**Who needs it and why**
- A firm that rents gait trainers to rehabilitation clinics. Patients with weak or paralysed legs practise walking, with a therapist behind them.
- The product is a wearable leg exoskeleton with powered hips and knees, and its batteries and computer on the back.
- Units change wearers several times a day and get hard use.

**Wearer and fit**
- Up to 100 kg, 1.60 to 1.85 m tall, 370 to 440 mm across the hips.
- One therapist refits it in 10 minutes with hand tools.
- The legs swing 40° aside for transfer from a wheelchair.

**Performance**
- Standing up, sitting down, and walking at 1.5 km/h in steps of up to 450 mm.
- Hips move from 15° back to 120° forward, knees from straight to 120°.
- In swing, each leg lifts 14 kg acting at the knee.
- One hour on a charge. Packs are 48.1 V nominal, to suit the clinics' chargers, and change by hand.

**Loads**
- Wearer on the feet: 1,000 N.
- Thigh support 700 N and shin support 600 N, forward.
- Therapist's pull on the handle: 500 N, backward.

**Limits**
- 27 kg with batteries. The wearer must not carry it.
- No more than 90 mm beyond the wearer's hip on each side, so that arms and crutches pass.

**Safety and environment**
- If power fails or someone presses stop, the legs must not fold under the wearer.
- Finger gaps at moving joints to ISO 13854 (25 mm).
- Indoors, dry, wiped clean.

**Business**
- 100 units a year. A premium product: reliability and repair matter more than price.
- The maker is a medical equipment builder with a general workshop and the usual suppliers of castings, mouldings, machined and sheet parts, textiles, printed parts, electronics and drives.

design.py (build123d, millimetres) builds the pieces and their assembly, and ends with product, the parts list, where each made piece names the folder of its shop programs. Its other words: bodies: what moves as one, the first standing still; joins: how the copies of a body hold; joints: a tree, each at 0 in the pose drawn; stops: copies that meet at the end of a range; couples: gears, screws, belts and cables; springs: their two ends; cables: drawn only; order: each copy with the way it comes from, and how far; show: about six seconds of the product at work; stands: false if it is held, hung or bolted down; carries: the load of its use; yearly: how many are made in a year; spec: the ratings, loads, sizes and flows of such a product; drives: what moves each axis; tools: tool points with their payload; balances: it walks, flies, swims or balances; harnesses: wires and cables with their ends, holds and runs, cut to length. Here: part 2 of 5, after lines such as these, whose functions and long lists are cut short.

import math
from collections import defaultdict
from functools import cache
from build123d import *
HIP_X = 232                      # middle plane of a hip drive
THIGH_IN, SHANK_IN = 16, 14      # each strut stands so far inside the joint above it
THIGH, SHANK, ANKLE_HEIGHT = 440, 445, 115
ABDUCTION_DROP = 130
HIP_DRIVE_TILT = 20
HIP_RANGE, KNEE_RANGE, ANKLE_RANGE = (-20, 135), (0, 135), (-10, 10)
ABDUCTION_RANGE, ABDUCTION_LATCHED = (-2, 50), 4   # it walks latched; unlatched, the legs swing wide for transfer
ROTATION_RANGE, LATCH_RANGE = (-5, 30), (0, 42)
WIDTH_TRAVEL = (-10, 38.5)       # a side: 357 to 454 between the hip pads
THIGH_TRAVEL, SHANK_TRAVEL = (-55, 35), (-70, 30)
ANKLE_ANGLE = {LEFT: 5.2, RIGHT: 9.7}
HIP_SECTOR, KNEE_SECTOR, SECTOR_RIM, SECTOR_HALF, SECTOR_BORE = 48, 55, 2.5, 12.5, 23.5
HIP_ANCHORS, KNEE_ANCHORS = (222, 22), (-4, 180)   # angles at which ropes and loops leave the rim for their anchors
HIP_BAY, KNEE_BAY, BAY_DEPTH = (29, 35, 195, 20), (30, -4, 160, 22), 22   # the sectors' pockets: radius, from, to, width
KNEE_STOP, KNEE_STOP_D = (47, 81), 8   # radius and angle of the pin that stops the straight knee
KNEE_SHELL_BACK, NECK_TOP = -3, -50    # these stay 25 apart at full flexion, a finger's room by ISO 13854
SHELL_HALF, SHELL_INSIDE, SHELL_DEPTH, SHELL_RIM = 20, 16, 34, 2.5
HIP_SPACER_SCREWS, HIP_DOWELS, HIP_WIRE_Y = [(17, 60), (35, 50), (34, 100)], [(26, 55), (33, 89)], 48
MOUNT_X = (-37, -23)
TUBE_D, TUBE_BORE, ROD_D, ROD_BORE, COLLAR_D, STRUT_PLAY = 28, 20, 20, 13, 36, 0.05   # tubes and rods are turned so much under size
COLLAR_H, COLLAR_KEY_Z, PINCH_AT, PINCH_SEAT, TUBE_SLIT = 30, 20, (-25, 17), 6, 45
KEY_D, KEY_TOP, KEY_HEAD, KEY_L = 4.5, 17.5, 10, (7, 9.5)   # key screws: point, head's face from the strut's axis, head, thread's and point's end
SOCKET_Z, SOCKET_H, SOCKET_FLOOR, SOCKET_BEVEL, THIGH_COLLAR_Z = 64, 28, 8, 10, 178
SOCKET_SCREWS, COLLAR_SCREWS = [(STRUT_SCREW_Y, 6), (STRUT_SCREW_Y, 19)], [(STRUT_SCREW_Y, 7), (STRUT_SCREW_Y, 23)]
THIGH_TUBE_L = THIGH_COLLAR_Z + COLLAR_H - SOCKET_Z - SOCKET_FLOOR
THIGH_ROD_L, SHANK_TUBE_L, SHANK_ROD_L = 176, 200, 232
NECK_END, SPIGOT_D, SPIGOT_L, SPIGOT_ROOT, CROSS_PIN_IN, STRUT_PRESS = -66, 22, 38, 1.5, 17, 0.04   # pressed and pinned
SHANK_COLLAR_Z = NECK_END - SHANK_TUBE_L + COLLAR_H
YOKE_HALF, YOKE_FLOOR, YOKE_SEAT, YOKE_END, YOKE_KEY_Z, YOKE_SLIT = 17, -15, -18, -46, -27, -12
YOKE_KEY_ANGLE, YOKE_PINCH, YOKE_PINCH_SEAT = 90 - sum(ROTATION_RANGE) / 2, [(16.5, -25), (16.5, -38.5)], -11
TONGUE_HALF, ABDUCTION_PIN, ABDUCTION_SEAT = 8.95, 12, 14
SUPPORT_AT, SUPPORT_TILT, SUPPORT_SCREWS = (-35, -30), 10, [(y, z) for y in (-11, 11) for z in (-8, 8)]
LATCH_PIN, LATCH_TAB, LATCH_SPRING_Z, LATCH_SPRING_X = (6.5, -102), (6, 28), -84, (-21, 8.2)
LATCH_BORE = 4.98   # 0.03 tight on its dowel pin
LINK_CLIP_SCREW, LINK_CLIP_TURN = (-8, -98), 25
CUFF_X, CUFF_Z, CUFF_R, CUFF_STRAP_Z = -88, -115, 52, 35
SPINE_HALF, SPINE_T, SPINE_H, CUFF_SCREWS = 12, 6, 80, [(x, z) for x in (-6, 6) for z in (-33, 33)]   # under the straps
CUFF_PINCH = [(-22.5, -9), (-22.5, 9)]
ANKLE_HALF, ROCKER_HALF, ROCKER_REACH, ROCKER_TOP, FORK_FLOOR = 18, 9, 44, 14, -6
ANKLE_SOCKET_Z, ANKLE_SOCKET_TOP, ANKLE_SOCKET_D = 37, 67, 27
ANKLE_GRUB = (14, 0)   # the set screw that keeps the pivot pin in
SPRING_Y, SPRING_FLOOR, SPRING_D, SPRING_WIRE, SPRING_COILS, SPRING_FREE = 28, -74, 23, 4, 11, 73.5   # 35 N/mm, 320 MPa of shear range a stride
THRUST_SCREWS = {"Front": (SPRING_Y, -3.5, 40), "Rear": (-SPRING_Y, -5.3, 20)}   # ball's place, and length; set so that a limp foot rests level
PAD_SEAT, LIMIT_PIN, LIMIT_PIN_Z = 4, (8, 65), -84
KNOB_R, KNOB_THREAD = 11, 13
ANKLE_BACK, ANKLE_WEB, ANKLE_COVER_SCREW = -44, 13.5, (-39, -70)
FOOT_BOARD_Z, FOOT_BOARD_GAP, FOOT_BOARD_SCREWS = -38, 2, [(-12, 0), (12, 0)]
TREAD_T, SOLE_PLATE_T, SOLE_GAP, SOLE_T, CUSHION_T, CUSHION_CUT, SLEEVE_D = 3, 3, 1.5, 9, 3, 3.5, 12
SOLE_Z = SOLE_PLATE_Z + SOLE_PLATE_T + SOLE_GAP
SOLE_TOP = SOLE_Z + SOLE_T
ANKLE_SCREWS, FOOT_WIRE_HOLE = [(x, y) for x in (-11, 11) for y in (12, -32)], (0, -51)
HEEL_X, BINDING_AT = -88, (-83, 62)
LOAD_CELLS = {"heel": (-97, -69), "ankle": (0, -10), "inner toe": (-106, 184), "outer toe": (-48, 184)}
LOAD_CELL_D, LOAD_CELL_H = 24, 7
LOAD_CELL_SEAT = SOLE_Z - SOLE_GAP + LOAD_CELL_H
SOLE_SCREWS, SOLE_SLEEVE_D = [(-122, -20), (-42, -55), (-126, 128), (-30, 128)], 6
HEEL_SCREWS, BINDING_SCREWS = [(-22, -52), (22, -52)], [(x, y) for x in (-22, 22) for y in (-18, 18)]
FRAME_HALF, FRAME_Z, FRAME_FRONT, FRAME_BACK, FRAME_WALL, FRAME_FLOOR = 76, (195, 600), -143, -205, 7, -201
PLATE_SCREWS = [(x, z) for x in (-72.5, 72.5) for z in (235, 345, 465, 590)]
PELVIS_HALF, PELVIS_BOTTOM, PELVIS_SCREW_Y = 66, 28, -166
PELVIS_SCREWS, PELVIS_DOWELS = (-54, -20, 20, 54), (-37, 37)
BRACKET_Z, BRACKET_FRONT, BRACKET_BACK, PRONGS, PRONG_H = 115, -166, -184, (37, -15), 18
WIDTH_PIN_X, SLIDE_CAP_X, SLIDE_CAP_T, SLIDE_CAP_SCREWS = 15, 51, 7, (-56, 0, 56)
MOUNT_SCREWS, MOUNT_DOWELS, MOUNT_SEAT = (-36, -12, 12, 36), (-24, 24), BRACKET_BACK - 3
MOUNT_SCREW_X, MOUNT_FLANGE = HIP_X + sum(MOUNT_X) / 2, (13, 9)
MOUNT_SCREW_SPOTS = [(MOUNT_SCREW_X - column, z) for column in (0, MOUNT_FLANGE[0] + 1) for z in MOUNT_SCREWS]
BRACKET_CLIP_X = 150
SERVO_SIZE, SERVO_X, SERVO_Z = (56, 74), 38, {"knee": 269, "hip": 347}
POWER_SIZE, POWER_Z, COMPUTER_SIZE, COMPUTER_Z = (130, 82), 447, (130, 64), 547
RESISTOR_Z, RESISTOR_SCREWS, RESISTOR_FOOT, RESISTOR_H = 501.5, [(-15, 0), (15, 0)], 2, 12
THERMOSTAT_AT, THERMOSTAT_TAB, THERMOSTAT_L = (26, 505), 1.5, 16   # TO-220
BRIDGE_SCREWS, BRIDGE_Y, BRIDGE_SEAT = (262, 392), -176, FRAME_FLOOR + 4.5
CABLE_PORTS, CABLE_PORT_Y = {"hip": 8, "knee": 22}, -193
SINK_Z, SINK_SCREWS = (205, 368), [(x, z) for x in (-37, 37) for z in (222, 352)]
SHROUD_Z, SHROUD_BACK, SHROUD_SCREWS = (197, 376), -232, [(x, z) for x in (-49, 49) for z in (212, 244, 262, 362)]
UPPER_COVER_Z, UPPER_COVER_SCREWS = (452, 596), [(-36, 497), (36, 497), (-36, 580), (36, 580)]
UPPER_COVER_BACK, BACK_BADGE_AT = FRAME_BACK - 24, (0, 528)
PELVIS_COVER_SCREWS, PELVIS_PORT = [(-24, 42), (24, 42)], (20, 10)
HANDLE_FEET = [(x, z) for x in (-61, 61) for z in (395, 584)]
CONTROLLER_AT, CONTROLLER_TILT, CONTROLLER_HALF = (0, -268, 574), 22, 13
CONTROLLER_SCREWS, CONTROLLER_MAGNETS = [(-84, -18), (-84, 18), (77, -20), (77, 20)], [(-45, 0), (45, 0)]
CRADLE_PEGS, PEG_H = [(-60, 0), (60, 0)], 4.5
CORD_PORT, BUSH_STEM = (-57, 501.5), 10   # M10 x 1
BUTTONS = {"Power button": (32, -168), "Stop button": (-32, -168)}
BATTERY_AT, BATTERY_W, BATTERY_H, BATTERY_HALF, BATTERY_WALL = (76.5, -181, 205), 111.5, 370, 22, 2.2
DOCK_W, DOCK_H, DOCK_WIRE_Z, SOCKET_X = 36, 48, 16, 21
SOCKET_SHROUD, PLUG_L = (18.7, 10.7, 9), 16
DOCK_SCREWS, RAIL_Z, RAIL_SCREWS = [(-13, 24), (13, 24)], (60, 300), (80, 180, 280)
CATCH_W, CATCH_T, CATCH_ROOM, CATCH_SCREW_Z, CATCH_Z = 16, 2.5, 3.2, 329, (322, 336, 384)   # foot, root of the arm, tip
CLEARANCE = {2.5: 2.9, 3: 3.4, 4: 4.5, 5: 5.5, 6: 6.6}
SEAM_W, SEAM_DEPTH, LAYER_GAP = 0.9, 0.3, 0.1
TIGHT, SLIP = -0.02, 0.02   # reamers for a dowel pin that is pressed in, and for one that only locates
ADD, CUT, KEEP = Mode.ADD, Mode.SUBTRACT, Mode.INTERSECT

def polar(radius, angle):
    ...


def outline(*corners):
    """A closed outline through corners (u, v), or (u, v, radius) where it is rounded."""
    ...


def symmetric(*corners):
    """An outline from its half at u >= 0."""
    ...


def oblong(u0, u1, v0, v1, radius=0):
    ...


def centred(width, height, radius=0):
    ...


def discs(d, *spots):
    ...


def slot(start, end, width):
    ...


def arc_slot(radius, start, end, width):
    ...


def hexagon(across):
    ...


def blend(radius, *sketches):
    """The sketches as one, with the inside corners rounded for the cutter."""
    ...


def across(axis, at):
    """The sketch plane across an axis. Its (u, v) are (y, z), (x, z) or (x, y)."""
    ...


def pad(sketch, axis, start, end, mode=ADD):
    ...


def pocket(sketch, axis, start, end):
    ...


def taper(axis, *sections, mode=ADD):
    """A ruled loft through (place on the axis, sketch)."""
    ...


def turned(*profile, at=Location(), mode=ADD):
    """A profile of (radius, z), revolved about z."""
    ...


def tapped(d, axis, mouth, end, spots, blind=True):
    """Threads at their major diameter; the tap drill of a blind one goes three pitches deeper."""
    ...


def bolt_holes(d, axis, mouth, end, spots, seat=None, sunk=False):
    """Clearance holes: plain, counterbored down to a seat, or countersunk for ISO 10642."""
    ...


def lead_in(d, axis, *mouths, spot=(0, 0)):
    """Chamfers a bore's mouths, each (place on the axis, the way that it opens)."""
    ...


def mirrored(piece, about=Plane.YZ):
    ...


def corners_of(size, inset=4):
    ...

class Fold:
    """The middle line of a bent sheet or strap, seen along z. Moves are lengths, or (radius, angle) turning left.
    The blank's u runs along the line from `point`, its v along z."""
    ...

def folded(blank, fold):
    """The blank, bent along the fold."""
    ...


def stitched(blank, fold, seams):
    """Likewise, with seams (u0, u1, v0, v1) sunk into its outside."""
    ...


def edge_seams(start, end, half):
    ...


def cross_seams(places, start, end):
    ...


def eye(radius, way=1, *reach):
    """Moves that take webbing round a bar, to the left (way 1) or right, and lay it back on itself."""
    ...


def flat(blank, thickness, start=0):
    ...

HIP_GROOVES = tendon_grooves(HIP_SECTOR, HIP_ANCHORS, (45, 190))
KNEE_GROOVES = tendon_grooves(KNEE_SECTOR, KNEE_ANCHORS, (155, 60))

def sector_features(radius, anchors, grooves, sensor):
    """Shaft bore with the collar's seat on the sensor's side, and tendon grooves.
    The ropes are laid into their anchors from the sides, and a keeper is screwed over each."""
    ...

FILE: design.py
def swung(pivot, spot, angle):
    """Where a spot, given from the pivot, lies when it has turned."""
    return tuple(Vector(pivot) + Vector(spot).rotate(Axis.Z, angle))[:2]


@cache
def make_right_hip_link():
    """The hip's sector, with the arm that ends in the abduction tongue. The heel is the inward stop, the nose the outward.
    The disc is whole, so that no notch closes against the shells; its flat clears the knee's cap."""
    inner, end, pivot = -THIGH_IN - 13, 17 - ABDUCTION_DROP, (-THIGH_IN, -ABDUCTION_DROP)
    heel = YOKE_FLOOR - ABDUCTION_DROP - 13 * math.tan(math.radians(ABDUCTION_RANGE[0]))
    disc = discs(2 * (HIP_SECTOR + SECTOR_RIM)) - Rot(0, 0, -47) * oblong(41, 60, -40, 40)
    with BuildPart() as link:
        pad(blend(8, disc, oblong(-13, 13, end, 0)), "X", -SECTOR_HALF, SECTOR_HALF)
        pad(outline((0, end), (0, -54), (-SECTOR_HALF, -54), (-SECTOR_HALF, -62, 10), (inner, -86, 10), (inner, end)), "Y", -13, 13)
        pad(outline((inner, end + 1), (inner, heel), (inner + 26, heel, 14.5), (inner + 26, end, 3.1), (1, end), (1, end + 1)), "Y", -TONGUE_HALF, TONGUE_HALF)
        nose = [swung(pivot, spot, ABDUCTION_RANGE[1]) for spot in ((20, -8.5), (20, YOKE_FLOOR), (26, YOKE_FLOOR))]
        pad(outline((0, end + 1), (0, end), (nose[0][0], end, 3.1), *nose, (SECTOR_HALF, end - 5), (SECTOR_HALF, end + 1)), "Y", -13, 13)
        sector_features(HIP_SECTOR, HIP_ANCHORS, HIP_GROOVES, -1)
        pocket(arc_slot(*HIP_BAY), "X", -SECTOR_HALF, BAY_DEPTH - SECTOR_HALF)
        pocket(discs(ABDUCTION_PIN + TIGHT, pivot), "Y", -TONGUE_HALF, TONGUE_HALF)
        lead_in(ABDUCTION_PIN + TIGHT, "Y", (-TONGUE_HALF, -1), spot=pivot)
        pocket(oblong(-4.1, 4.1, end - 20, -64, 4.1), "X", 0, SECTOR_HALF)
        pocket(oblong(-4.1, 4.1, -106, -64, 4.1), "X", swung(LATCH_PIN, LATCH_TAB, LATCH_RANGE[1])[0], 0)
        pocket(discs(LATCH_BORE, LATCH_PIN), "Y", -13, 13)
        pocket(discs(5.6, (0, LATCH_SPRING_Z)), "X", LATCH_SPRING_X[0], 0)
        tapped(3, "Y", 13, 5, [LINK_CLIP_SCREW])
    return link.part


@cache
def make_left_hip_link():
    return mirrored(make_right_hip_link())


@cache
def make_latch():
    """Props against the yoke at 4 degrees of abduction. With its tab pressed flush, the yoke passes and pushes it right open."""
    out = math.radians(ABDUCTION_LATCHED)
    tip = YOKE_FLOOR / math.cos(out) + (THIGH_IN + 8) * math.tan(out) - ABDUCTION_DROP
    seat = LATCH_SPRING_X[1]
    with BuildPart() as latch:
        pad(outline((0, tip), (8, tip), (14, -106, 20), (13.5, -90, 20), (23, -75, 2), swung(LATCH_PIN, LATCH_TAB, 0), (seat, -80), (seat, -88, 4),
                    (2, -97, 4), (0, -106, 10)), "Y", -4, 4)
        pocket(discs(5.1, LATCH_PIN), "Y", -4, 4)
    return latch.part


SUPPORT_PLACE = Pos(SUPPORT_AT[0], 0, SUPPORT_AT[1]) * Rot(0, -SUPPORT_TILT, 0)


def key_place(angle, z):
    """The head's face of a key screw, with z pointing away from the strut."""
    return Rot(0, 0, angle) * Pos(KEY_TOP, 0, z) * Rot(0, 90, 0)


def key_hole(at, d):
    turned((0, -10), (d / 2, -10), (d / 2, (d - KEY_HEAD) / 2), (KEY_HEAD / 2 + 2, 2), (0, 2), at=at, mode=CUT)


@cache
def make_right_yoke():
    """Fork of the abduction pivot, with a bush in each cheek, and slit clamp in which the thigh rod is turned and set: it holds 106 N m."""
    def inner(z):
        return SUPPORT_AT[0] - (z - SUPPORT_AT[1]) * math.tan(math.radians(SUPPORT_TILT)), z

    cheek = TONGUE_HALF + 1.05
    with BuildPart() as yoke:
        pad(outline(inner(YOKE_FLOOR), inner(YOKE_END), (23, YOKE_END, 3), (23, -28, 6), (25, -24, 7), (25, YOKE_FLOOR)), "Y", -YOKE_HALF, YOKE_HALF)
        for way in (-1, 1):
            pad(symmetric((19, -20), (19, YOKE_FLOOR), (14, YOKE_FLOOR, 5), (14, 14, 14)), "Y", way * cheek, way * YOKE_HALF)
        pocket(discs(ABDUCTION_SEAT), "Y", -YOKE_HALF, YOKE_HALF)   # flanged bushes 12 x 14
        pocket(discs(ROD_D), "Z", YOKE_END, YOKE_SEAT)
        lead_in(ROD_D, "Z", (YOKE_END, -1))
        pocket(oblong(YOKE_SLIT, 30, -1, 1), "Z", YOKE_END, YOKE_FLOOR)
        bolt_holes(6, "Y", -YOKE_HALF, 0, YOKE_PINCH, seat=YOKE_PINCH_SEAT)
        tapped(6, "Y", 0, YOKE_HALF, YOKE_PINCH, blind=False)
        key_hole(key_place(YOKE_KEY_ANGLE, YOKE_KEY_Z), 6)
        for y, z in SUPPORT_SCREWS:
            turned((0, 1), (2.5, 1), (2.5, -11.5), (2.1, -11.5), (2.1, -13.9), (0, -13.9), at=SUPPORT_PLACE * Pos(0, y, z) * Rot(0, -90, 0), mode=CUT)
    return yoke.part


@cache
def make_left_yoke():
    return mirrored(make_right_yoke())


@cache
def make_abduction_bush():
    bore, seat = ABDUCTION_PIN / 2 + 0.025, ABDUCTION_SEAT / 2 + 0.02
    with BuildPart() as bush:
        turned((bore, 0), (10, 0), (10, 1), (seat, 1), (seat, 8), (bore, 8))
    return bush.part


@cache
def make_key_screw():
    thread_end, tip = KEY_L
    with BuildPart() as screw:
        turned((0, -tip), (KEY_D / 2, -tip), (KEY_D / 2, -thread_end), (3, -thread_end), (3, 3 - KEY_HEAD / 2), (KEY_HEAD / 2, 0), (0, 0))
        pocket(centred(1.2, KEY_HEAD), "Z", -1.2, 0)
    return screw.part


THIGH_ROD_KEY = THIGH - ABDUCTION_DROP + YOKE_SEAT - THIGH_COLLAR_Z - COLLAR_KEY_Z   # the key screw, below the rod's top
SHANK_ROD_KEY = ANKLE_SOCKET_Z + SHANK_ROD_L - SHANK - SHANK_COLLAR_Z + COLLAR_KEY_Z


def rod_features(length, keyway, ticks, seat=0):
    """A closed keyway, whose ends stop the slide, and a scale lie on the two sides, where the drives don't stress the rod."""
    radius, tight = (ROD_D - STRUT_PLAY) / 2, (ROD_D + STRUT_PRESS) / 2
    foot = [(tight, 0.5 - length), (tight, seat - length), (radius, seat + 1 - length)] if seat else [(radius, 0.5 - length)]
    turned((ROD_BORE / 2, -length), (radius - 0.5, -length), *foot, (radius, -0.5), (radius - 0.5, 0), (ROD_BORE / 2, 0))
    pocket(slot((0, -keyway[0]), (0, -keyway[1]), KEY_D + 0.1), "X", KEY_TOP - KEY_L[1] - 0.4, ROD_D)
    pocket(Sketch([oblong(-8, 8, -z - 0.6, -z + 0.6) for z in ticks]), "X", -ROD_D, 0.3 - radius)


@cache
def make_thigh_rod():
    swing = math.radians(ROTATION_RANGE[1] - ROTATION_RANGE[0]) / 2 + math.asin(KEY_D / ROD_D)
    window = (ROD_D * math.sin(swing) - KEY_D - 0.1) / 2
    with BuildPart() as rod:
        rod_features(THIGH_ROD_L, [THIGH_ROD_KEY + t for t in THIGH_TRAVEL], range(34, 120, 10))
        pocket(slot((-window, YOKE_KEY_Z - YOKE_SEAT), (window, YOKE_KEY_Z - YOKE_SEAT), KEY_D + 0.1), "Y", 3, ROD_D)
    return rod.part


@cache
def make_shank_rod():
    with BuildPart() as rod:
        rod_features(SHANK_ROD_L, [SHANK_ROD_KEY - t for t in SHANK_TRAVEL], range(60, 191, 10), ANKLE_SOCKET_TOP - ANKLE_SOCKET_Z)
        pocket(discs(5, (0, ANKLE_SOCKET_TOP - CROSS_PIN_IN - ANKLE_SOCKET_Z - SHANK_ROD_L)), "X", -ROD_D, ROD_D)
    return rod.part


def tube_features(length, key_angle):
    """Its upper end is slit and lies in the collar. The key screw goes through the collar into its wall."""
    pad(discs(TUBE_D - STRUT_PLAY) - discs(TUBE_BORE), "Z", 0, length)
    pocket(slot((0, length - TUBE_SLIT), (0, length), 3.2), "Y", -TUBE_D, 0)
    extrude(key_place(key_angle, length - COLLAR_H + COLLAR_KEY_Z) * discs(6), -KEY_TOP, mode=CUT)


@cache
def make_thigh_tube():
    with BuildPart() as tube:
        tube_features(THIGH_TUBE_L, 0)
    return tube.part


@cache
def make_shank_tube():
    """Drawn from the knee."""
    seat, mouth = SPIGOT_D / 2, SPIGOT_ROOT
    with BuildPart() as tube:
        tube_features(SHANK_TUBE_L, 180)
        turned((0, 0), (seat + mouth, 0), (seat, mouth), (seat, SPIGOT_L + 1), (0, SPIGOT_L + 1), mode=CUT)
        pocket(discs(5, (0, CROSS_PIN_IN)), "X", -TUBE_D, TUBE_D)
    return tube.part


def tongue():
    """Lies between the knee shells."""
    return oblong(-SHELL_INSIDE, SHELL_INSIDE, 0, 29, 2)


def collar_features(key_angle, *more):
    """A slit collar that squeezes the tube's slit end onto the rod."""
    pad(blend(5, discs(COLLAR_D), oblong(-11, 11, -35, 0, 3), *more), "Z", 0, COLLAR_H)
    pocket(discs(TUBE_D), "Z", 0, COLLAR_H)
    lead_in(TUBE_D, "Z", (0, -1))
    pocket(oblong(-1, 1, -40, 0), "Z", 0, COLLAR_H)
    key_hole(key_place(key_angle, COLLAR_KEY_Z), CLEARANCE[6])
    bolt_holes(6, "X", 11, 0, [PINCH_AT], seat=PINCH_SEAT)
    tapped(6, "X", 0, -11, [PINCH_AT], blind=False)


@cache
def make_thigh_collar():
    with BuildPart() as collar:
        collar_features(0, tongue())
        for way in (-1, 1):
            tapped(5, "X", way * SHELL_INSIDE, way * 6.5, COLLAR_SCREWS)
    return collar.part


@cache
def make_shank_collar():
    with BuildPart() as collar:
        collar_features(180)
    return collar.part


@cache
def make_thigh_socket():
    """Bevelled behind, so that the shank leaves a finger's room at full flexion"""
    with BuildPart() as socket:
        pad(blend(5, discs(COLLAR_D), tongue()), "Z", 0, SOCKET_H)
        pocket(Pos(-COLLAR_D / 2, 0) * outline((-1, 0), (SOCKET_BEVEL, 0), (-1, SOCKET_BEVEL + 1)), "X", -COLLAR_D, COLLAR_D)
        pocket(discs(ROD_D + 1), "Z", 0, SOCKET_H)
        pocket(discs(TUBE_D), "Z", SOCKET_FLOOR, SOCKET_H)
        lead_in(TUBE_D, "Z", (SOCKET_H, 1))
        for way in (-1, 1):
            tapped(5, "X", way * SHELL_INSIDE, way * 6, SOCKET_SCREWS)
    return socket.part


FOOT_WIRE_X, WIRE_HOLE_D, ANKLE_NECK, ANKLE_WINDOW_Z = -SHANK_IN - 3, 6.5, 14, 22


@cache
def make_right_knee_sector():
    """The knee's disc, with the neck and spigot that carry the shank tube. The foot wires run down the spigot."""
    spigot, tip = (SPIGOT_D + STRUT_PRESS) / 2, NECK_END - SPIGOT_L
    with BuildPart() as sector:
        pad(blend(8, discs(2 * (KNEE_SECTOR + SECTOR_RIM)), oblong(-14, 14, NECK_END + 4, 0)), "X", -SECTOR_HALF, SECTOR_HALF)
        pad(symmetric((14, NECK_END), (14, NECK_TOP, 8)), "X", -SHANK_IN - 14, 0)
        turned((0, tip), (spigot, tip), (spigot, NECK_END, SPIGOT_ROOT), (spigot + 2, NECK_END), (spigot + 2, NECK_END + 1), (0, NECK_END + 1), at=Pos(-SHANK_IN, 0))
        pocket(discs(5, (0, NECK_END - CROSS_PIN_IN)), "X", -SHANK_IN - spigot, 0)
        pocket(discs(KNEE_STOP_D + TIGHT, polar(*KNEE_STOP)), "X", -SECTOR_HALF, SECTOR_HALF)
        sector_features(KNEE_SECTOR, KNEE_ANCHORS, KNEE_GROOVES, 1)
        pocket(arc_slot(*KNEE_BAY), "X", -SECTOR_HALF, BAY_DEPTH - SECTOR_HALF)
        pocket(discs(WIRE_HOLE_D, (FOOT_WIRE_X, 0)), "Z", NECK_END - SPIGOT_L, NECK_TOP)
    return sector.part


@cache
def make_left_knee_sector():
    return mirrored(make_right_knee_sector())


SHELL_T, SUPPORT_T, HEEL_T, PAD_T, WEB_T, STRAP_W = 2, 6, 3, 5, 1.5, 50
BUCKLE_BAR_X, BUCKLE_BAR_D = 5, 3
BUCKLE_EYE_R = (BUCKLE_BAR_D + WEB_T) / 2
SUPPORT_R, SUPPORT_ANGLE, SUPPORT_BAR, THIGH_LOOP_W = 82, 100, (27, 35), 38
THIGH_SUPPORT = Fold(SUPPORT_T, (-SUPPORT_T / 2, 0), 90, [YOKE_HALF, (SUPPORT_R, SUPPORT_ANGLE)], [SUPPORT_BAR[1]])
THIGH_PAD = Fold(PAD_T, (-SUPPORT_T - PAD_T / 2, 0), 90, [YOKE_HALF, (SUPPORT_R - (SUPPORT_T + PAD_T) / 2, SUPPORT_ANGLE + 5)], [YOKE_HALF + 3])

# A loop of webbing round the bar in the support's tail is sewn to the strap. The strap goes round the thigh and laps 90 mm over the support
STRAP_FROM, STRAP_BACK_R = SUPPORT_BAR[1] + 7, 55.5
THIGH_STRAP = Fold(PAD_T, (-PAD_T / 2, SUPPORT_T - STRAP_FROM), -90,
                   [SUPPORT_T, (STRAP_BACK_R, -90), SUPPORT_T, (2 * SUPPORT_R - STRAP_BACK_R, -90), SUPPORT_T, (SUPPORT_R + (SUPPORT_T + PAD_T) / 2, -132), 14])
THIGH_STRAP_SEAMS = edge_seams(THIGH_STRAP.start + 2, THIGH_STRAP.end - 8, 23) + cross_seams((110, 190, THIGH_STRAP.end - 10), -21, 21)
LOOP_RISE, LOOP_LEG = (SUPPORT_T + WEB_T) / 2, STRAP_FROM - SUPPORT_BAR[0]
THIGH_LOOP = Fold(WEB_T, (WEB_T / 2, -SUPPORT_BAR[0]), -90, [LOOP_LEG, (STRAP_BACK_R + (PAD_T + WEB_T) / 2, -60)],
                  [0, (LOOP_RISE, -180), LOOP_LEG + 0.5, (STRAP_BACK_R - (PAD_T + WEB_T) / 2, 60)])


def thigh_support_blank():
    start, end = THIGH_SUPPORT.start, THIGH_SUPPORT.end
    return outline((start, -26, 8), (end, -26), (end, 26), (start, 26, 8)) - Pos(2.5 - SUPPORT_BAR[0], 0) * centred(5, THIGH_LOOP_W + 3, 1.5)


def thigh_pad_blank():
    return oblong(THIGH_PAD.start, THIGH_PAD.end, -28, 28)


def tongued(fold, width):
    """A strap whose free end is rounded."""
    return outline((fold.start, -width / 2), (fold.end, -width / 2, 13), (fold.end, width / 2, 13), (fold.start, width / 2))


def thigh_strap_blank():
    return tongued(THIGH_STRAP, 56)


def webbing_blank(fold, width=25):
    return oblong(fold.start, fold.end, -width / 2, width / 2)


@cache
def make_thigh_support():
    with BuildPart() as support:
        add(folded(thigh_support_blank(), THIGH_SUPPORT))
        bolt_holes(5, "X", -SUPPORT_T, 0, SUPPORT_SCREWS, sunk=True)
    return support.part


@cache
def make_thigh_pad():
    return folded(thigh_pad_blank(), THIGH_PAD)


@cache
def make_thigh_loop():
    return folded(webbing_blank(THIGH_LOOP, THIGH_LOOP_W), THIGH_LOOP)


@cache
def make_thigh_strap():
    return stitched(thigh_strap_blank(), THIGH_STRAP, THIGH_STRAP_SEAMS)


def round_shin(thickness, inside, *moves):
    """A layer of the cuff, from the middle of the shin round to both sides."""
    radius = inside + thickness / 2
    way = [SPINE_HALF, (radius, -moves[0]), *moves[1:]]
    return Fold(thickness, (0, radius), 0, way, way)


SHIN_PAD = round_shin(8, CUFF_R - 8, 90, 14)
SHIN_SHELL = round_shin(SHELL_T, CUFF_R, 90, 10)
SHIN_STRAP_T = 4
SHIN_STRAP_R, SHIN_LAP = CUFF_R + SHELL_T + SHIN_STRAP_T / 2, SHIN_STRAP_T + LAYER_GAP


def off_spine(angle, lap=0):
    """Moves that take a strap down from the arm's spine and so far round the shell."""
    slope = math.degrees(math.acos(1 - SPINE_T / SHIN_STRAP_R))
    return [(SPINE_T + lap, -slope), SHIN_STRAP_R * math.sin(math.radians(slope)), (SHIN_STRAP_R + lap, slope - angle)]


SHIN_STRAP = Fold(SHIN_STRAP_T, (0, SHIN_STRAP_R + SPINE_T), 0,   # round shell and calf, and 145 mm over itself in front
                  [SPINE_HALF, *off_spine(90), 14, (SHIN_STRAP_R, -90), 2 * SPINE_HALF + SHIN_LAP, (SHIN_STRAP_R, -90), 14,
                   *off_spine(90, SHIN_LAP)[::-1], 2 * SPINE_HALF, *off_spine(40, SHIN_LAP), 14], [SPINE_HALF, *off_spine(60)])
SHIN_STRAP_SEAMS = edge_seams(70, SHIN_STRAP.end - 8, STRAP_W / 2 - 5)


def shin_pad_blank():
    return centred(2 * SHIN_PAD.end, 144, 12)


def shin_shell_blank():
    return centred(2 * SHIN_SHELL.end, 132, 9) - discs(CLEARANCE[4], *CUFF_SCREWS)


def shin_strap_blank():
    return tongued(SHIN_STRAP, STRAP_W)


@cache
def make_shin_pad():
    return folded(shin_pad_blank(), SHIN_PAD)


@cache
def make_shin_shell():
    return folded(shin_shell_blank(), SHIN_SHELL)


@cache
def make_shin_strap():
    return stitched(shin_strap_blank(), SHIN_STRAP, SHIN_STRAP_SEAMS)


@cache
def make_shin_arm():
    """Clamps on the shank tube, and reaches round to the front of the shin, where its spine backs the shell as far as both straps."""
    face = CUFF_R + SHELL_T
    arm = outline((9, 0), (9, face + 20, 66), (CUFF_X - SPINE_HALF, face + 20, 6), (CUFF_X - SPINE_HALF, face), (CUFF_X + SPINE_HALF, face),
                  (CUFF_X + SPINE_HALF, face + 9, 8.5), (-7, face + 9, 54), (-7, 0))
    ring = blend(6.5, discs(COLLAR_D + 1), oblong(-9, 9, -29, 0, 3))
    with BuildPart() as shin_arm:
        pad(blend(6.5, ring, arm), "Z", -9, 9)
        pad(oblong(CUFF_X - SPINE_HALF, CUFF_X + SPINE_HALF, face, face + SPINE_T), "Z", -SPINE_H / 2, SPINE_H / 2)
        pad(ring, "Z", -18, 18)
        pocket(discs(TUBE_D), "Z", -18, 18)
        lead_in(TUBE_D, "Z", (-18, -1), (18, 1))
        pocket(oblong(-1, 1, -40, 0), "Z", -18, 18)
        bolt_holes(5, "X", 12, 0, CUFF_PINCH, seat=7)
        tapped(5, "X", 0, -12, CUFF_PINCH, blind=False)
        tapped(4, "Y", face, face + SPINE_T, [(CUFF_X + x, z) for x, z in CUFF_SCREWS], blind=False)
    return shin_arm.part


CLIP_RISE, CLIP_EAR, CLIP_THROAT = 6.5, 11, 0.75


def clip_features(bores):
    """A saddle, open below, that is pushed over one or two cables and has one screw beside it."""
    for x, d in bores:
        pad(outline((x - d / 2 - 1.6, 0), (x + d / 2 + 1.6, 0), (x + d / 2 + 1.6, CLIP_RISE + d / 2 + 1.6, d / 2 + 1.6),
                    (x - d / 2 - 1.6, CLIP_RISE + d / 2 + 1.6, d / 2 + 1.6)), "Y", -4.5, 4.5)
    pad(oblong(0, CLIP_EAR + 4.5, -4.5, 4.5, 3), "Z", 0, 2)
    for x, d in bores:
        pocket(discs(d, (x, CLIP_RISE)) + slot((x, 0), (x, CLIP_RISE), CLIP_THROAT * d), "Y", -5, 5)
    bolt_holes(3, "Z", 2, 0, [(CLIP_EAR, 0)])


LEG_CABLE_D, HIP_CABLE_D, TWIN_PITCH = 7.5, 7, 9.5


@cache
def make_cable_clip():
    with BuildPart() as clip:
        clip_features([(0, LEG_CABLE_D)])
    return clip.part


@cache
def make_twin_clip():
    with BuildPart() as clip:
        clip_features([(0, LEG_CABLE_D), (-TWIN_PITCH, HIP_CABLE_D)])
    return clip.part


# ---------------------------------------------------------------- Ankle and foot

@cache
def make_ankle_link():
    """Socket of the shank rod, with the rocker that bears on the two springs. At either stop its sloping underside lies flat on the fork's floor."""
    swing = math.radians(ANKLE_RANGE[1])
    keel = FORK_FLOOR / math.cos(swing)
    rocker = symmetric((0, keel), (ROCKER_REACH, keel + ROCKER_REACH * math.tan(swing)), (ROCKER_REACH, 9, 2), (SPRING_Y + 7, ROCKER_TOP, 4))
    with BuildPart() as link:
        pad(blend(3, rocker, discs(21), oblong(-ANKLE_NECK, ANKLE_NECK, 0, 29)), "X", -ROCKER_HALF, ROCKER_HALF)
        pad(discs(ANKLE_SOCKET_D), "Z", 29, ANKLE_SOCKET_TOP)
        pocket(discs(ROD_D), "Z", ANKLE_SOCKET_Z, ANKLE_SOCKET_TOP)
        lead_in(ROD_D, "Z", (ANKLE_SOCKET_TOP, 1))
        pocket(discs(5, (0, ANKLE_SOCKET_TOP - CROSS_PIN_IN)), "X", -ANKLE_SOCKET_D, ANKLE_SOCKET_D)
        pocket(discs(ROD_BORE), "Z", ROCKER_TOP, ANKLE_SOCKET_Z)
        pocket(discs(WIRE_HOLE_D, (0, ANKLE_WINDOW_Z)), "Y", -ANKLE_NECK, 0)   # the foot wires' way out
        pocket(discs(12), "X", -ROCKER_HALF, ROCKER_HALF)   # bush 10 x 12
        lead_in(12, "X", (ROCKER_HALF, 1))
        tapped(8, "Z", ROCKER_TOP, keel, [(0, -SPRING_Y), (0, SPRING_Y)], blind=False)
    return link.part


@cache
def make_ankle_block():
    """The floor of its fork stops the rocker at 10 degrees each way, on 95 mm2. The thrust screws set rest angle and preload; screwed in,
    they meet the pins in the springs sooner, and six turns lock the ankle."""
    foot = SOLE_TOP + CUSHION_T
    with BuildPart() as block:
        pad(outline((ANKLE_BACK, foot), (20, foot), (ROCKER_REACH, -82, 10), (ROCKER_REACH, 1, 4), (12, 17, 14), (-22, 17, 14), (ANKLE_BACK, 2, 4)),
            "X", -ANKLE_HALF, ANKLE_HALF)
        pocket(centred(2 * ROCKER_HALF + 0.2, 120), "Z", FORK_FLOOR, 20)
        pocket(slot((0, -SPRING_Y), (0, SPRING_Y), 2 * ROCKER_HALF + 0.2), "Z", -12, FORK_FLOOR)
        pocket(discs(SPRING_D + 1, (0, -SPRING_Y), (0, SPRING_Y)), "Z", SPRING_FLOOR, 20)
        pocket(discs(LIMIT_PIN[0] + TIGHT, (0, -SPRING_Y), (0, SPRING_Y)), "Z", LIMIT_PIN_Z, SPRING_FLOOR)
        pocket(discs(10 + TIGHT), "X", -ANKLE_HALF, ANKLE_HALF)
        lead_in(10 + TIGHT, "X", (-ANKLE_HALF, -1), (ANKLE_HALF, 1))
        tapped(4, "Z", 17, 0, [ANKLE_GRUB], blind=False)
        for way in (-1, 1):
            pocket(outline((-28, -78, 5), (31, -78, 6), (38, -72, 6), (38, -20, 5), (-28, -20, 5)), "X", way * ANKLE_WEB, way * ANKLE_HALF)
            tapped(3, "X", way * ANKLE_HALF, way * 11, [ANKLE_COVER_SCREW])
        pocket(oblong(-11.5, 11.5, -75, -23, 6), "X", -ANKLE_HALF, ANKLE_HALF)
        tapped(6, "Z", foot, foot + 15, ANKLE_SCREWS)
        tapped(3, "Y", ANKLE_BACK, ANKLE_BACK + 6, [(x, FOOT_BOARD_Z + z) for x, z in FOOT_BOARD_SCREWS])
    return block.part


@cache
def make_ankle_cover():
    """Hood over the rear spring screw, the foot board and its wires."""
    foot = SOLE_TOP + CUSHION_T
    with BuildPart() as cover:
        pad(outline((-30, foot), (-30, 0), (-25, 44), (-46, 40, 6), (-61, 14, 10), (-61, foot)), "X", -ANKLE_HALF - 2, ANKLE_HALF + 2)
        fillet([e for e in cover.edges() if abs(e.center().X) > ANKLE_HALF and e.center().Y < -32 and e.center().Z > foot + 1], 2.5)
        pocket(outline((0, foot), (0, 46.5), (-45, 38, 4), (-59, 13.5, 8), (-59, foot)), "X", -ANKLE_HALF, ANKLE_HALF)
        bolt_holes(3, "X", -30, 30, [ANKLE_COVER_SCREW])
        pocket(slot((0, -SPRING_Y - 1), (0, 0), 9), "Z", 20, 50)   # for the rear screw's key
    return cover.part


@cache
def make_ankle_knob():
    """Thumb grip of the front spring screw, dished on both faces. It is screwed on until it jams in the thread's run-out, and bonded."""
    half = [(0, 5.5), (7, 5.5), (7, 7), (KNOB_R - 1, 7), (KNOB_R, 6)]
    with BuildPart() as knob:
        turned(*half, *[(r, -z) for r, z in half[::-1]])
        tapped(8, "X", KNOB_R, KNOB_R - KNOB_THREAD, [(0, 0)])
    return knob.part


@cache
def make_thrust_screw(length):
    """From the middle of its ball."""
    with BuildPart() as screw:
        Sphere(3)
        turned((0, 1), (2.4, 1), (2.4, 2.6), (4, 3.6), (4, length), (0, length))
        pocket(hexagon(4), "Z", length - 4, length)
    return screw.part


@cache
def make_thrust_pad():
    with BuildPart() as thrust_pad:
        turned((0, -8), (6, -8, 2.8), (6, -PAD_SEAT), (10, -PAD_SEAT), (10, -2.2), (3.8, 0), (0, 0))
        Sphere(3.02, mode=CUT)
    return thrust_pad.part


def spring_length(side, end):
    """All four ankle springs are alike, and both ankles are set alike."""
    (y, z, _), lean = THRUST_SCREWS[end], math.radians(ANKLE_ANGLE[side])
    return round(z * math.cos(lean) - y * math.sin(lean) - PAD_SEAT - SPRING_FLOOR, 2)


@cache
def make_ankle_spring(side, end):
    return flat(discs(SPRING_D) - discs(SPRING_D - 2 * SPRING_WIRE), spring_length(side, end))


@cache
def make_latch_spring():
    return flat(discs(5) - discs(3.8), LATCH_SPRING_X[1] - LATCH_SPRING_X[0])


def tread_blank():
    """The sole, with its outrigger under the ankle."""
    return outline((21, -64, 6), (21, 24, 8), (-26, 48, 20), (-12, 150, 120), (-36, 212, 42), (-118, 212, 46), (-144, 146, 120),
                   (-134, 40, 200), (-132, -88, 38), (-52, -88, 30), (-38, -64, 12))


def insole_blank():
    return Sketch((tread_blank() & oblong(-200, 0, BINDING_AT[1] + 38, 300)).faces()) - discs(9, *SOLE_SCREWS)


def sole_plate_blank():
    windows = [oblong(x0, x1, y0, y1, 8) for x0, x1 in ((-122, -86), (-76, -40)) for y0, y1 in ((0, 52), (62, 114))]
    return tread_blank() - windows - oblong(-108, -48, 124, 154, 8) - oblong(-108, -40, -40, -10, 8)

def cushion_blank():
    return oblong(-ANKLE_HALF - 2, ANKLE_HALF + 2, -61, 20, 3) - discs(SLEEVE_D + 0.2, *ANKLE_SCREWS) - discs(12, FOOT_WIRE_HOLE)


SOLE_FORK, TOE_FORK = (-24, -40), (-77, 168)
FOOT_GROOVE = [FOOT_WIRE_HOLE, SOLE_FORK, (-48, 4), (-76, 18), (-83, 34), (-81, 100), TOE_FORK]
CELL_GROOVES = {"heel": [SOLE_FORK, (-84, -38)], "ankle": [(-31, -27), (-27, -16)], "inner toe": [TOE_FORK], "outer toe": [TOE_FORK]}
FOOT_BAYS = [(-117, -91, 92, 163), (-67, -39, 92, 163), (-127, -93, -9, 34), (-112, -54, -29, -13)]


@cache
def make_right_foot_plate():
    """The load cells and their wires lie in its underside"""
    with BuildPart() as plate:
        pad(tread_blank(), "Z", SOLE_Z, SOLE_TOP)
        pocket(discs(LOAD_CELL_D + 0.5, *LOAD_CELLS.values()), "Z", SOLE_Z, LOAD_CELL_SEAT)
        for groove in (FOOT_GROOVE, *[[*way, LOAD_CELLS[cell]] for cell, way in CELL_GROOVES.items()]):
            for a, b in zip(groove, groove[1:]):
                pocket(slot(a, b, 9), "Z", SOLE_Z, LOAD_CELL_SEAT)
        for bay in FOOT_BAYS:
            pocket(oblong(*bay, 6), "Z", SOLE_Z, SOLE_TOP - 3)
        pocket(discs(SOLE_SLEEVE_D + 0.1, *SOLE_SCREWS), "Z", SOLE_Z, SOLE_TOP)
        pocket(discs(9, *SOLE_SCREWS), "Z", LOAD_CELL_SEAT, SOLE_TOP)
        pocket(discs(14, FOOT_WIRE_HOLE), "Z", SOLE_Z, SOLE_TOP)
        bolt_holes(6, "Z", SOLE_Z, SOLE_TOP, ANKLE_SCREWS, sunk=True)
        tapped(4, "Z", SOLE_TOP, SOLE_Z, [(HEEL_X + x, y) for x, y in HEEL_SCREWS], blind=False)
        tapped(4, "Z", SOLE_TOP, SOLE_Z, [(BINDING_AT[0] + x, BINDING_AT[1] + y) for x, y in BINDING_SCREWS], blind=False)
    return plate.part


@cache
def make_left_foot_plate():
    return mirrored(make_right_foot_plate())


@cache
def make_sole_plate():
    """Carries the tread, and bears on the foot plate through the four load cells alone, at any tilt. Its sleeves slide in the
    foot plate: they take shear, and their screws' heads carry it in swing"""
    with BuildPart() as plate:
        pad(sole_plate_blank(), "Z", 0, SOLE_PLATE_T)
        tapped(4, "Z", SOLE_PLATE_T, 0, SOLE_SCREWS, blind=False)
    return plate.part


@cache
def make_tread():
    return flat(tread_blank(), TREAD_T)


@cache
def make_insole():
    return flat(insole_blank(), SHELL_T)


@cache
def make_cushion():
    """As cut. The screws squeeze it by 0.5, down to their sleeves."""
    return flat(cushion_blank(), CUSHION_CUT)


@cache
def make_load_cell():
    with BuildPart() as cell:
        turned((0, 0), (5, 0), (5, 1), (LOAD_CELL_D / 2, 1), (LOAD_CELL_D / 2, LOAD_CELL_H), (0, LOAD_CELL_H))
    return cell.part


INSTEP_R, BINDING_SLOT = 50, (17, 21)   # the slot in each upstand, round whose bar a strap is sewn
HEEL_BRACKET = Fold(HEEL_T, (0, HEEL_T / 2), 0, [75, (11, 90), 39])
UPSTAND, UPSTAND_H = [INSTEP_R + WEB_T - 7, (8, 90), 20], 29
BINDING_PLATE = Fold(SHELL_T, (0, SHELL_T / 2), 0, UPSTAND, UPSTAND)
BINDING_FLAP = Fold(4, (INSTEP_R - 2, 10), 90, [32, (INSTEP_R - 2, 62)])
BINDING_FOOT, OVER_FLAP = (INSTEP_R + WEB_T / 2, BINDING_SLOT[1]), [21, (INSTEP_R + WEB_T / 2, 62), WEB_T, (3, 28)]
BINDING_CROWN = Fold(WEB_T, BINDING_FOOT, 90, OVER_FLAP).tip
JOGGLE_R = (BUCKLE_BAR_D - LAYER_GAP) / (2 - math.sqrt(2))
ROUND_BAR = [0, (BUCKLE_EYE_R, -180), 7, (JOGGLE_R, -45), (JOGGLE_R, 45), 7, (INSTEP_R + 1.5 * WEB_T + LAYER_GAP, -35)]
BINDING_STRAP = Fold(WEB_T, BINDING_FOOT, 90, [*OVER_FLAP, BINDING_CROWN.X - BUCKLE_BAR_X, *eye(BUCKLE_EYE_R, -1), 22], ROUND_BAR)   # one on each side


def heel_bracket_blank():
    """u runs to the rear. Two prongs stand behind the shoe's heel."""
    end = HEEL_BRACKET.end
    plate = outline((36, -38, 5), (64, -38, 10), (73, -24), (end - 22, -24, 20), (end, -16, 4), (end, 16, 4), (end - 22, 24, 20), (73, 24), (64, 38, 10), (36, 38, 5))
    return plate - slot((102, 0), (end - 16, 0), 15) - slot((102, 0), (end, 0), 4) - discs(CLEARANCE[4], *[(-y, x) for x, y in HEEL_SCREWS])


def binding_plate_blank():
    low, high = (BINDING_PLATE.end - UPSTAND_H + z for z in BINDING_SLOT)
    slots = [oblong(way * low, way * high, -13.5, 13.5, 0.9) for way in (-1, 1)]
    return centred(2 * BINDING_PLATE.end, 70, 8) - slots - discs(CLEARANCE[4], *BINDING_SCREWS) - discs(9, (0, -18), (0, 0), (0, 18))


def binding_flap_blank():
    return outline((0, -32), (28, -42), (BINDING_FLAP.end, -42), (BINDING_FLAP.end, 42), (28, 42), (0, 32))


@cache
def make_heel_bracket():
    return folded(heel_bracket_blank(), HEEL_BRACKET)


@cache
def make_binding_plate():
    return folded(binding_plate_blank(), BINDING_PLATE)


@cache
def make_binding_flap():
    return folded(binding_flap_blank(), BINDING_FLAP)


@cache
def make_binding_strap():
    return folded(webbing_blank(BINDING_STRAP), BINDING_STRAP)


# ---------------------------------------------------------------- Pelvis and backpack

def board_screws():
    """(x, z) of the screws of all boards in the frame."""
    boards = [(x, z, SERVO_SIZE) for x in (-SERVO_X, SERVO_X) for z in SERVO_Z.values()]
    return [(x + u, z + v) for x, z, size in boards + [(0, POWER_Z, POWER_SIZE), (0, COMPUTER_Z, COMPUTER_SIZE)] for u, v in corners_of(size)]


@cache
def make_torso_frame():
    """Spine of the backpack and housing of the boards. The back plate closes it in front."""
    (low, high), inside, (_, battery_y, battery_z) = FRAME_Z, FRAME_HALF - FRAME_WALL, BATTERY_AT
    with BuildPart() as frame:
        pad(oblong(-FRAME_HALF, FRAME_HALF, low, high, 3), "Y", FRAME_BACK, FRAME_FRONT)
        pocket(oblong(-inside, inside, low + FRAME_WALL, high - 5, 8.5), "Y", FRAME_FLOOR, FRAME_FRONT)
        tapped(3, "Y", FRAME_FRONT, FRAME_FRONT - 7, PLATE_SCREWS)
        tapped(3, "Y", FRAME_BACK, FRAME_FLOOR, board_screws() + SINK_SCREWS + SHROUD_SCREWS + UPPER_COVER_SCREWS, blind=False)
        tapped(3, "Y", FRAME_BACK, FRAME_FLOOR, [THERMOSTAT_AT] + [(0, z) for z in BRIDGE_SCREWS], blind=False)
        tapped(4, "Y", FRAME_BACK, FRAME_FLOOR, [(x, RESISTOR_Z + z) for x, z in RESISTOR_SCREWS], blind=False)
        bolt_holes(5, "Y", FRAME_BACK, FRAME_FLOOR, HANDLE_FEET)
        pocket(discs(10, CORD_PORT), "Y", FRAME_BACK, FRAME_FLOOR)
        pocket(oblong(-24, 24, 556, 588, 6), "Y", FRAME_BACK, FRAME_FLOOR)   # window for the radio's aerial
        bolt_holes(6, "Z", low, low + FRAME_WALL, [(x, PELVIS_SCREW_Y) for x in PELVIS_SCREWS])
        pocket(discs(5.05, *[(x, PELVIS_SCREW_Y) for x in PELVIS_DOWELS]), "Z", low, low + FRAME_WALL)
        pocket(discs(12, *[(way * x, CABLE_PORT_Y) for x in CABLE_PORTS.values() for way in (-1, 1)]), "Z", low, low + FRAME_WALL)
        pocket(discs(16, *BUTTONS.values()), "Z", high - 5, high)   # M16 x 1
        for way in (-1, 1):
            tapped(4, "X", way * FRAME_HALF, way * inside, [(battery_y, battery_z + z) for z in RAIL_SCREWS], blind=False)
            tapped(3, "X", way * FRAME_HALF, way * inside, [(battery_y + y, battery_z + z) for y, z in DOCK_SCREWS], blind=False)
            for start, depth in ((CATCH_Z[0] - 4.5, CATCH_T), (CATCH_Z[1] - 2, CATCH_T + CATCH_ROOM)):
                recess = oblong(-CATCH_W / 2 - 0.3, CATCH_W / 2 + 0.3, start, CATCH_Z[2] + 4.5, 4.2)
                pocket(Pos(battery_y, battery_z) * recess, "X", way * FRAME_HALF, way * (FRAME_HALF - depth))
            tapped(3, "X", way * FRAME_HALF, way * inside, [(battery_y, battery_z + CATCH_SCREW_Z)], blind=False)
            pocket(discs(12, (battery_y, battery_z + DOCK_WIRE_Z)), "X", way * FRAME_HALF, way * inside)
    return frame.part


@cache
def make_pelvis_block():
    """The prongs of the two hip brackets pass each other in its four channels."""
    back, top = BRACKET_BACK + 0.2, FRAME_Z[0]
    with BuildPart() as block:
        pad(symmetric((42, PELVIS_BOTTOM, 8), (PELVIS_HALF, 48, 8), (PELVIS_HALF, top)), "Y", back, FRAME_FRONT)
        for z in (BRACKET_Z + way * prong for prong in PRONGS for way in (-1, 1)):
            pocket(Pos(0, z) * centred(200, PRONG_H + 0.1), "Y", back, BRACKET_FRONT)
        for way in (-1, 1):
            pocket(outline((way * 22, 36, 7), (way * 40, 36, 7), (way * 60, 53, 7), (way * 60, 178, 7), (way * 22, 178, 7)), "Y", BRACKET_FRONT + 6, FRAME_FRONT)
        pocket(oblong(-8, 8, 36, 178, 7), "Y", BRACKET_FRONT + 6, FRAME_FRONT)
        pocket(discs(5, *[(way * WIDTH_PIN_X, BRACKET_Z + way * PRONGS[1]) for way in (-1, 1)]), "Y", BRACKET_FRONT, FRAME_FRONT)
        tapped(6, "Y", back, BRACKET_FRONT + 6, [(way * SLIDE_CAP_X, BRACKET_Z + z) for z in SLIDE_CAP_SCREWS for way in (-1, 1)], blind=False)
        tapped(3, "Y", back, back + 8, PELVIS_COVER_SCREWS)
        tapped(6, "Z", top, top - 12, [(x, PELVIS_SCREW_Y) for x in PELVIS_SCREWS])
        pocket(discs(5, *[(x, PELVIS_SCREW_Y) for x in PELVIS_DOWELS]), "Z", top - 11, top)
    return block.part


@cache
def make_slide_cap():
    """Clamps the prongs. The cables leave through its waist."""
    with BuildPart() as cap:
        pad(centred(30, 136, 5), "Y", -SLIDE_CAP_T, 0)
        for way in (-1, 1):
            pad(oblong(-15, 15, way * 16, way * 68, 5), "Y", -16, -SLIDE_CAP_T)
        bolt_holes(6, "Y", -16, 0, [(0, z) for z in SLIDE_CAP_SCREWS if z], seat=-9)
        bolt_holes(6, "Y", -SLIDE_CAP_T, 0, [(0, 0)], sunk=True)
    return cap.part


@cache
def make_hip_bracket():
    """Drawn for the right side; turned over, it is the left one."""
    half, root, end = PRONGS[0] + PRONG_H / 2, 80, 224
    prongs = [oblong(-48, root + 9, z - PRONG_H / 2, z + PRONG_H / 2) for z in PRONGS]
    with BuildPart() as bracket:
        pad(blend(4, outline((root, -half, 12), (end, -half, 6), (end, half, 6), (root, half)), *prongs), "Y", BRACKET_BACK, BRACKET_FRONT)
        pad(oblong(136, end, -half, half, 6), "Y", BRACKET_BACK - 6, BRACKET_BACK)
        pocket(oblong(90, 128, -34, 34, 12), "Y", BRACKET_BACK, BRACKET_BACK + 12)
        pocket(oblong(142, 180, -34, 34, 8), "Y", BRACKET_BACK - 2, BRACKET_FRONT)
        pocket(slot(*[(WIDTH_PIN_X - t, PRONGS[1]) for t in WIDTH_TRAVEL], 5.1), "Y", BRACKET_FRONT - 5, BRACKET_FRONT)
        bolt_holes(6, "Y", BRACKET_BACK - 6, BRACKET_FRONT, MOUNT_SCREW_SPOTS, seat=MOUNT_SEAT)
        pocket(discs(5.05, *[(MOUNT_SCREW_X, z) for z in MOUNT_DOWELS]), "Y", BRACKET_BACK - 6, BRACKET_FRONT)
        for way in (-1, 1):
            tapped(3, "Z", way * half, way * (half - 7), [(BRACKET_CLIP_X, BRACKET_BACK - 1)])
    return bracket.part


def on_hip_drive(y, z):
    """A point of the hip drive's side, in the torso's (y, z)."""
    point = Vector(-y, z).rotate(Axis.Z, HIP_DRIVE_TILT)
    return point.X, point.Y


MOUNT_CLIP_AT, MOUNT_CLIP_TURN = (-92, 72), 72


@cache
def make_right_hip_mount():
    """Reaches forward from the bracket to the inside of the hip drive, under the motor cap."""
    screws = [on_hip_drive(*spot) for spot in HIP_SPACER_SCREWS]
    half = PRONGS[0] + PRONG_H / 2
    nose = [(-63, 95, 10), (-24, 48, 8), (-47, 24, 10), (-104, 36, 20)]
    ear = Vector(MOUNT_CLIP_AT) + polar(-CLIP_EAR, MOUNT_CLIP_TURN)
    with BuildPart() as mount:
        pad(outline((BRACKET_FRONT, BRACKET_Z - half), (BRACKET_FRONT, BRACKET_Z + half), (-153, BRACKET_Z + half, 3), (-122, 75, 8), *nose), "X", *MOUNT_X)
        pad(outline((-112, 74, 4), (-63.5, 92, 8), (-26, 48, 7), (-47.5, 26.5, 8), (-98, 39, 4)), "X", MOUNT_X[1], -SHELL_HALF)
        pocket(slot(on_hip_drive(HIP_WIRE_Y, 30), on_hip_drive(HIP_WIRE_Y, 125), 8.2), "X", -SHELL_HALF - 4.5, -SHELL_HALF)   # for the sensor's wires
        bolt_holes(5, "X", MOUNT_X[0], -SHELL_HALF, screws, seat=-30)
        pocket(discs(5.05, *[on_hip_drive(*spot) for spot in HIP_DOWELS]), "X", -30, -SHELL_HALF)
        pad(oblong(BRACKET_FRONT, BRACKET_FRONT + MOUNT_FLANGE[1], BRACKET_Z - half, BRACKET_Z + half), "X", MOUNT_X[0] - MOUNT_FLANGE[0], MOUNT_X[0])
        tapped(6, "Y", BRACKET_FRONT, BRACKET_FRONT + 11, [(x - HIP_X, BRACKET_Z + z) for x, z in MOUNT_SCREW_SPOTS])
        pocket(discs(5, *[(sum(MOUNT_X) / 2, BRACKET_Z + z) for z in MOUNT_DOWELS]), "Y", BRACKET_FRONT, BRACKET_FRONT + 10)
        tapped(3, "X", MOUNT_X[0], MOUNT_X[0] + 7, [(ear.X, ear.Y)])
    return mount.part


@cache
def make_left_hip_mount():
    return mirrored(make_right_hip_mount())


def heat_sink_section():
    """(x, y) of the extrusion: a base with nine fins."""
    fins = [p for x in range(28, -29, -7) for p in ((x + 1.2, -4), (x + 0.8, -17), (x - 0.8, -17), (x - 1.2, -4))]
    return [(-42, 0), (42, 0), (42, -4), *fins, (-42, -4)]


@cache
def make_heat_sink():
    with BuildPart() as sink:
        pad(outline(*heat_sink_section()), "Z", *SINK_Z)
        bolt_holes(3, "Y", -4, 0, SINK_SCREWS)
    return sink.part


def cover_screw_wells(spots, back):
    """Wells that bring a cover's screws down to the frame."""
    pad(discs(10, *spots), "Y", back + 1, FRAME_BACK)
    bolt_holes(3, "Y", back - 5, FRAME_BACK, spots, seat=FRAME_BACK - 4)


@cache
def make_shroud():
    """Leads air up the fins: in at the arch, out at the top."""
    low, high = SHROUD_Z
    with BuildPart() as shroud:
        pad(symmetric((FRAME_HALF - 1, FRAME_BACK), (FRAME_HALF - 3, FRAME_BACK - 9, 6), (58, SHROUD_BACK, 10)), "Z", low, high)
        pocket(symmetric((FRAME_HALF - 3, FRAME_BACK), (FRAME_HALF - 5, FRAME_BACK - 8, 4), (57, SHROUD_BACK + 2, 8)), "Z", low + 2, high - 2)
        cover_screw_wells(SHROUD_SCREWS, SHROUD_BACK)
        pocket(symmetric((36, low - 1), (34, low + 30, 24)), "Y", SHROUD_BACK, FRAME_BACK - 8)
        pocket(oblong(-54.5, 54.5, low - 9, high - 6, 3) - oblong(-53.5, 53.5, low - 8, high - 7, 2), "Y", SHROUD_BACK, SHROUD_BACK + 0.7)   # seam round its middle panel
        pocket(Sketch([slot((x, FRAME_BACK - 7), (x, FRAME_BACK - 19), 4) for x in range(-28, 29, 7)]), "Z", high - 3, high)
    return shroud.part


@cache
def make_upper_cover():
    """The bulge between the handles, with the seats of the round badge and the name plate."""
    (low, high), back = UPPER_COVER_Z, UPPER_COVER_BACK

    def section(inset, wall=0):
        more = inset + wall
        return symmetric((48 - more, low + more, 20 - more), (51 - more, high - inset / 4 - wall, 12 - more))

    with BuildPart() as cover:
        taper("Y", (FRAME_BACK, section(0)), (back + 7, section(1)), (back, section(7)))
        taper("Y", (FRAME_BACK, section(0, 2)), (back + 8, section(1, 2)), (back + 2.6, section(6, 2)), mode=CUT)
        cover_screw_wells(UPPER_COVER_SCREWS, back)
        pocket(discs(46, BACK_BADGE_AT), "Y", back, back + 0.8)
        pocket(slot((-26, 476), (26, 476), 9), "Y", back, back + 0.8)
        pocket(oblong(28, 40, 505, 523, 2) - oblong(28.8, 39.2, 505.8, 522.2, 1.2) + discs(5, (28, 511)), "Y", back, back + 0.8)   # seam of the port's flap
        pocket(oblong(-22, 22, back + 9, FRAME_BACK - 2, 3), "Z", high - 0.6, high)
        pocket(Sketch([slot((x, FRAME_BACK - 5), (x, FRAME_BACK - 12), 3) for x in range(-18, 19, 6)]), "Z", low, low + 5)   # for the buzzer
    return cover.part


@cache
def make_pelvis_cover():
    """Hides the cables between the frame and the slide caps."""
    top, back, face = FRAME_Z[0], SHROUD_BACK, BRACKET_BACK + 0.2
    with BuildPart() as cover:
        pad(outline((face, top), (back, top), (back, 24, 10), (back + 8, -8, 6), (face, -8)), "X", -35.5, 35.5)
        fillet([e for e in cover.edges() if abs(e.center().X) > 35 and e.center().Y < face - 1 and e.center().Z < top - 1], 4)
        pad(discs(15, PELVIS_PORT), "Y", back - 1, back + 8)   # the boss of a capped port
        pocket(discs(11, PELVIS_PORT) - discs(9, PELVIS_PORT), "Y", back - 1, back)
        pocket(outline((face, top), (back + 2.5, top), (back + 2.5, 24, 8), (back + 10, -5.5, 4), (face, -5.5)), "X", -33, 33)
        pocket(oblong(face - 1, face, BRACKET_Z - 50, BRACKET_Z + 50), "X", -40, 40)   # clear of the prongs
        pocket(oblong(back + 12, face + 9, BRACKET_Z - 15, BRACKET_Z + 22, 8), "X", -40, 40)
        pad(discs(10, *PELVIS_COVER_SCREWS), "Y", back + 1, face)
        bolt_holes(3, "Y", back, face, PELVIS_COVER_SCREWS, seat=face - 4)
        pocket(centred(60, 1.5).moved(Pos(0, 30)), "Y", back, back + 0.8)
        pocket(oblong(-26, 26, 152, 188, 2) + [oblong(-16, 16, z, z + 16, 2) for z in (84, 104, 124)], "Y", back, back + 0.5)   # seats of the rating plate and the labels
    return cover.part


CONTROLLER_PLACE = Pos(CONTROLLER_AT) * Rot(CONTROLLER_TILT, 0, 0)
HANDLE_SEAT = FRAME_BACK - 8


def cradle_pegs(face, play=0, mode=ADD):
    """Two cones centre the controller, and keep it from sliding or turning on its magnets."""
    for spot in CRADLE_PEGS:
        turned((0, 0), (5 + play, 0), (5 + play, 1.5), (2 + play, PEG_H + play), (0, PEG_H + play), at=face * Pos(spot), mode=mode)


@cache
def make_handle():
    """The therapist's two grips, joined below by a bar and above by the controller's cradle."""
    (_, low), (x, high) = HANDLE_FEET[0], HANDLE_FEET[-1]
    grip = outline((FRAME_BACK, low - 15), (-234, low - 15, 14), (-272, 445, 60), (-276, 560, 12), (-236, 570, 8), (-224, high + 12, 8), (FRAME_BACK, high + 12),
                   (FRAME_BACK, 556), (-249, 530, 14), (-247, 452, 40), (-222, low + 17, 10), (FRAME_BACK, low + 17))
    with BuildPart() as handle:
        pad(grip, "X", x - 9, x + 15)
        fillet([e for e in handle.edges() if abs(e.center().X - x - 3) > 11 and e.center().Y < FRAME_BACK - 1], 7)
        mirror(about=Plane.YZ)
        bar = [(u, Pos(-222, low + 3 + rise) * centred(17, 19, 7.5)) for u, rise in ((-x, 0), (-x / 2, 2), (0, 6), (x / 2, 2), (x, 0))]
        loft([across("X", u) * section for u, section in bar])
        cradle = CONTROLLER_PLACE * Pos(0, 0, -CONTROLLER_HALF)
        extrude(cradle * centred(2 * x + 16, 54, 8), -7)
        extrude(cradle * centred(220, 66), 30, mode=CUT)
        extrude(cradle * discs(10.2, *CONTROLLER_MAGNETS), -3, mode=CUT)
        cradle_pegs(cradle)
        bolt_holes(5, "Y", -245, FRAME_BACK, HANDLE_FEET, seat=HANDLE_SEAT)
    return handle.part


@cache
def make_cable_bridge():
    """The harnesses are tied to its bar, above the gap between the servo drives"""
    low, high = BRIDGE_SCREWS
    with BuildPart() as bridge:
        pad(oblong(-5, 5, low - 24, high + 6, 3), "Y", BRIDGE_Y - 3, BRIDGE_Y)
        pad(discs(10, (0, low), (0, high)), "Y", FRAME_FLOOR, BRIDGE_Y - 1)
        bolt_holes(3, "Y", BRIDGE_Y, FRAME_FLOOR, [(0, low), (0, high)], seat=BRIDGE_SEAT)
    return bridge.part


# ---------------------------------------------------------------- Batteries

def battery_section(inset, wall=0):
    return outline((wall, wall), (BATTERY_W - 8 - inset, inset, 38 - inset), (BATTERY_W - inset, BATTERY_H - wall, 5), (wall, BATTERY_H - wall))


def shroud_section(play=0):
    return centred(SOCKET_SHROUD[0] + 2 * play, SOCKET_SHROUD[1] + 2 * play, 2 + play)
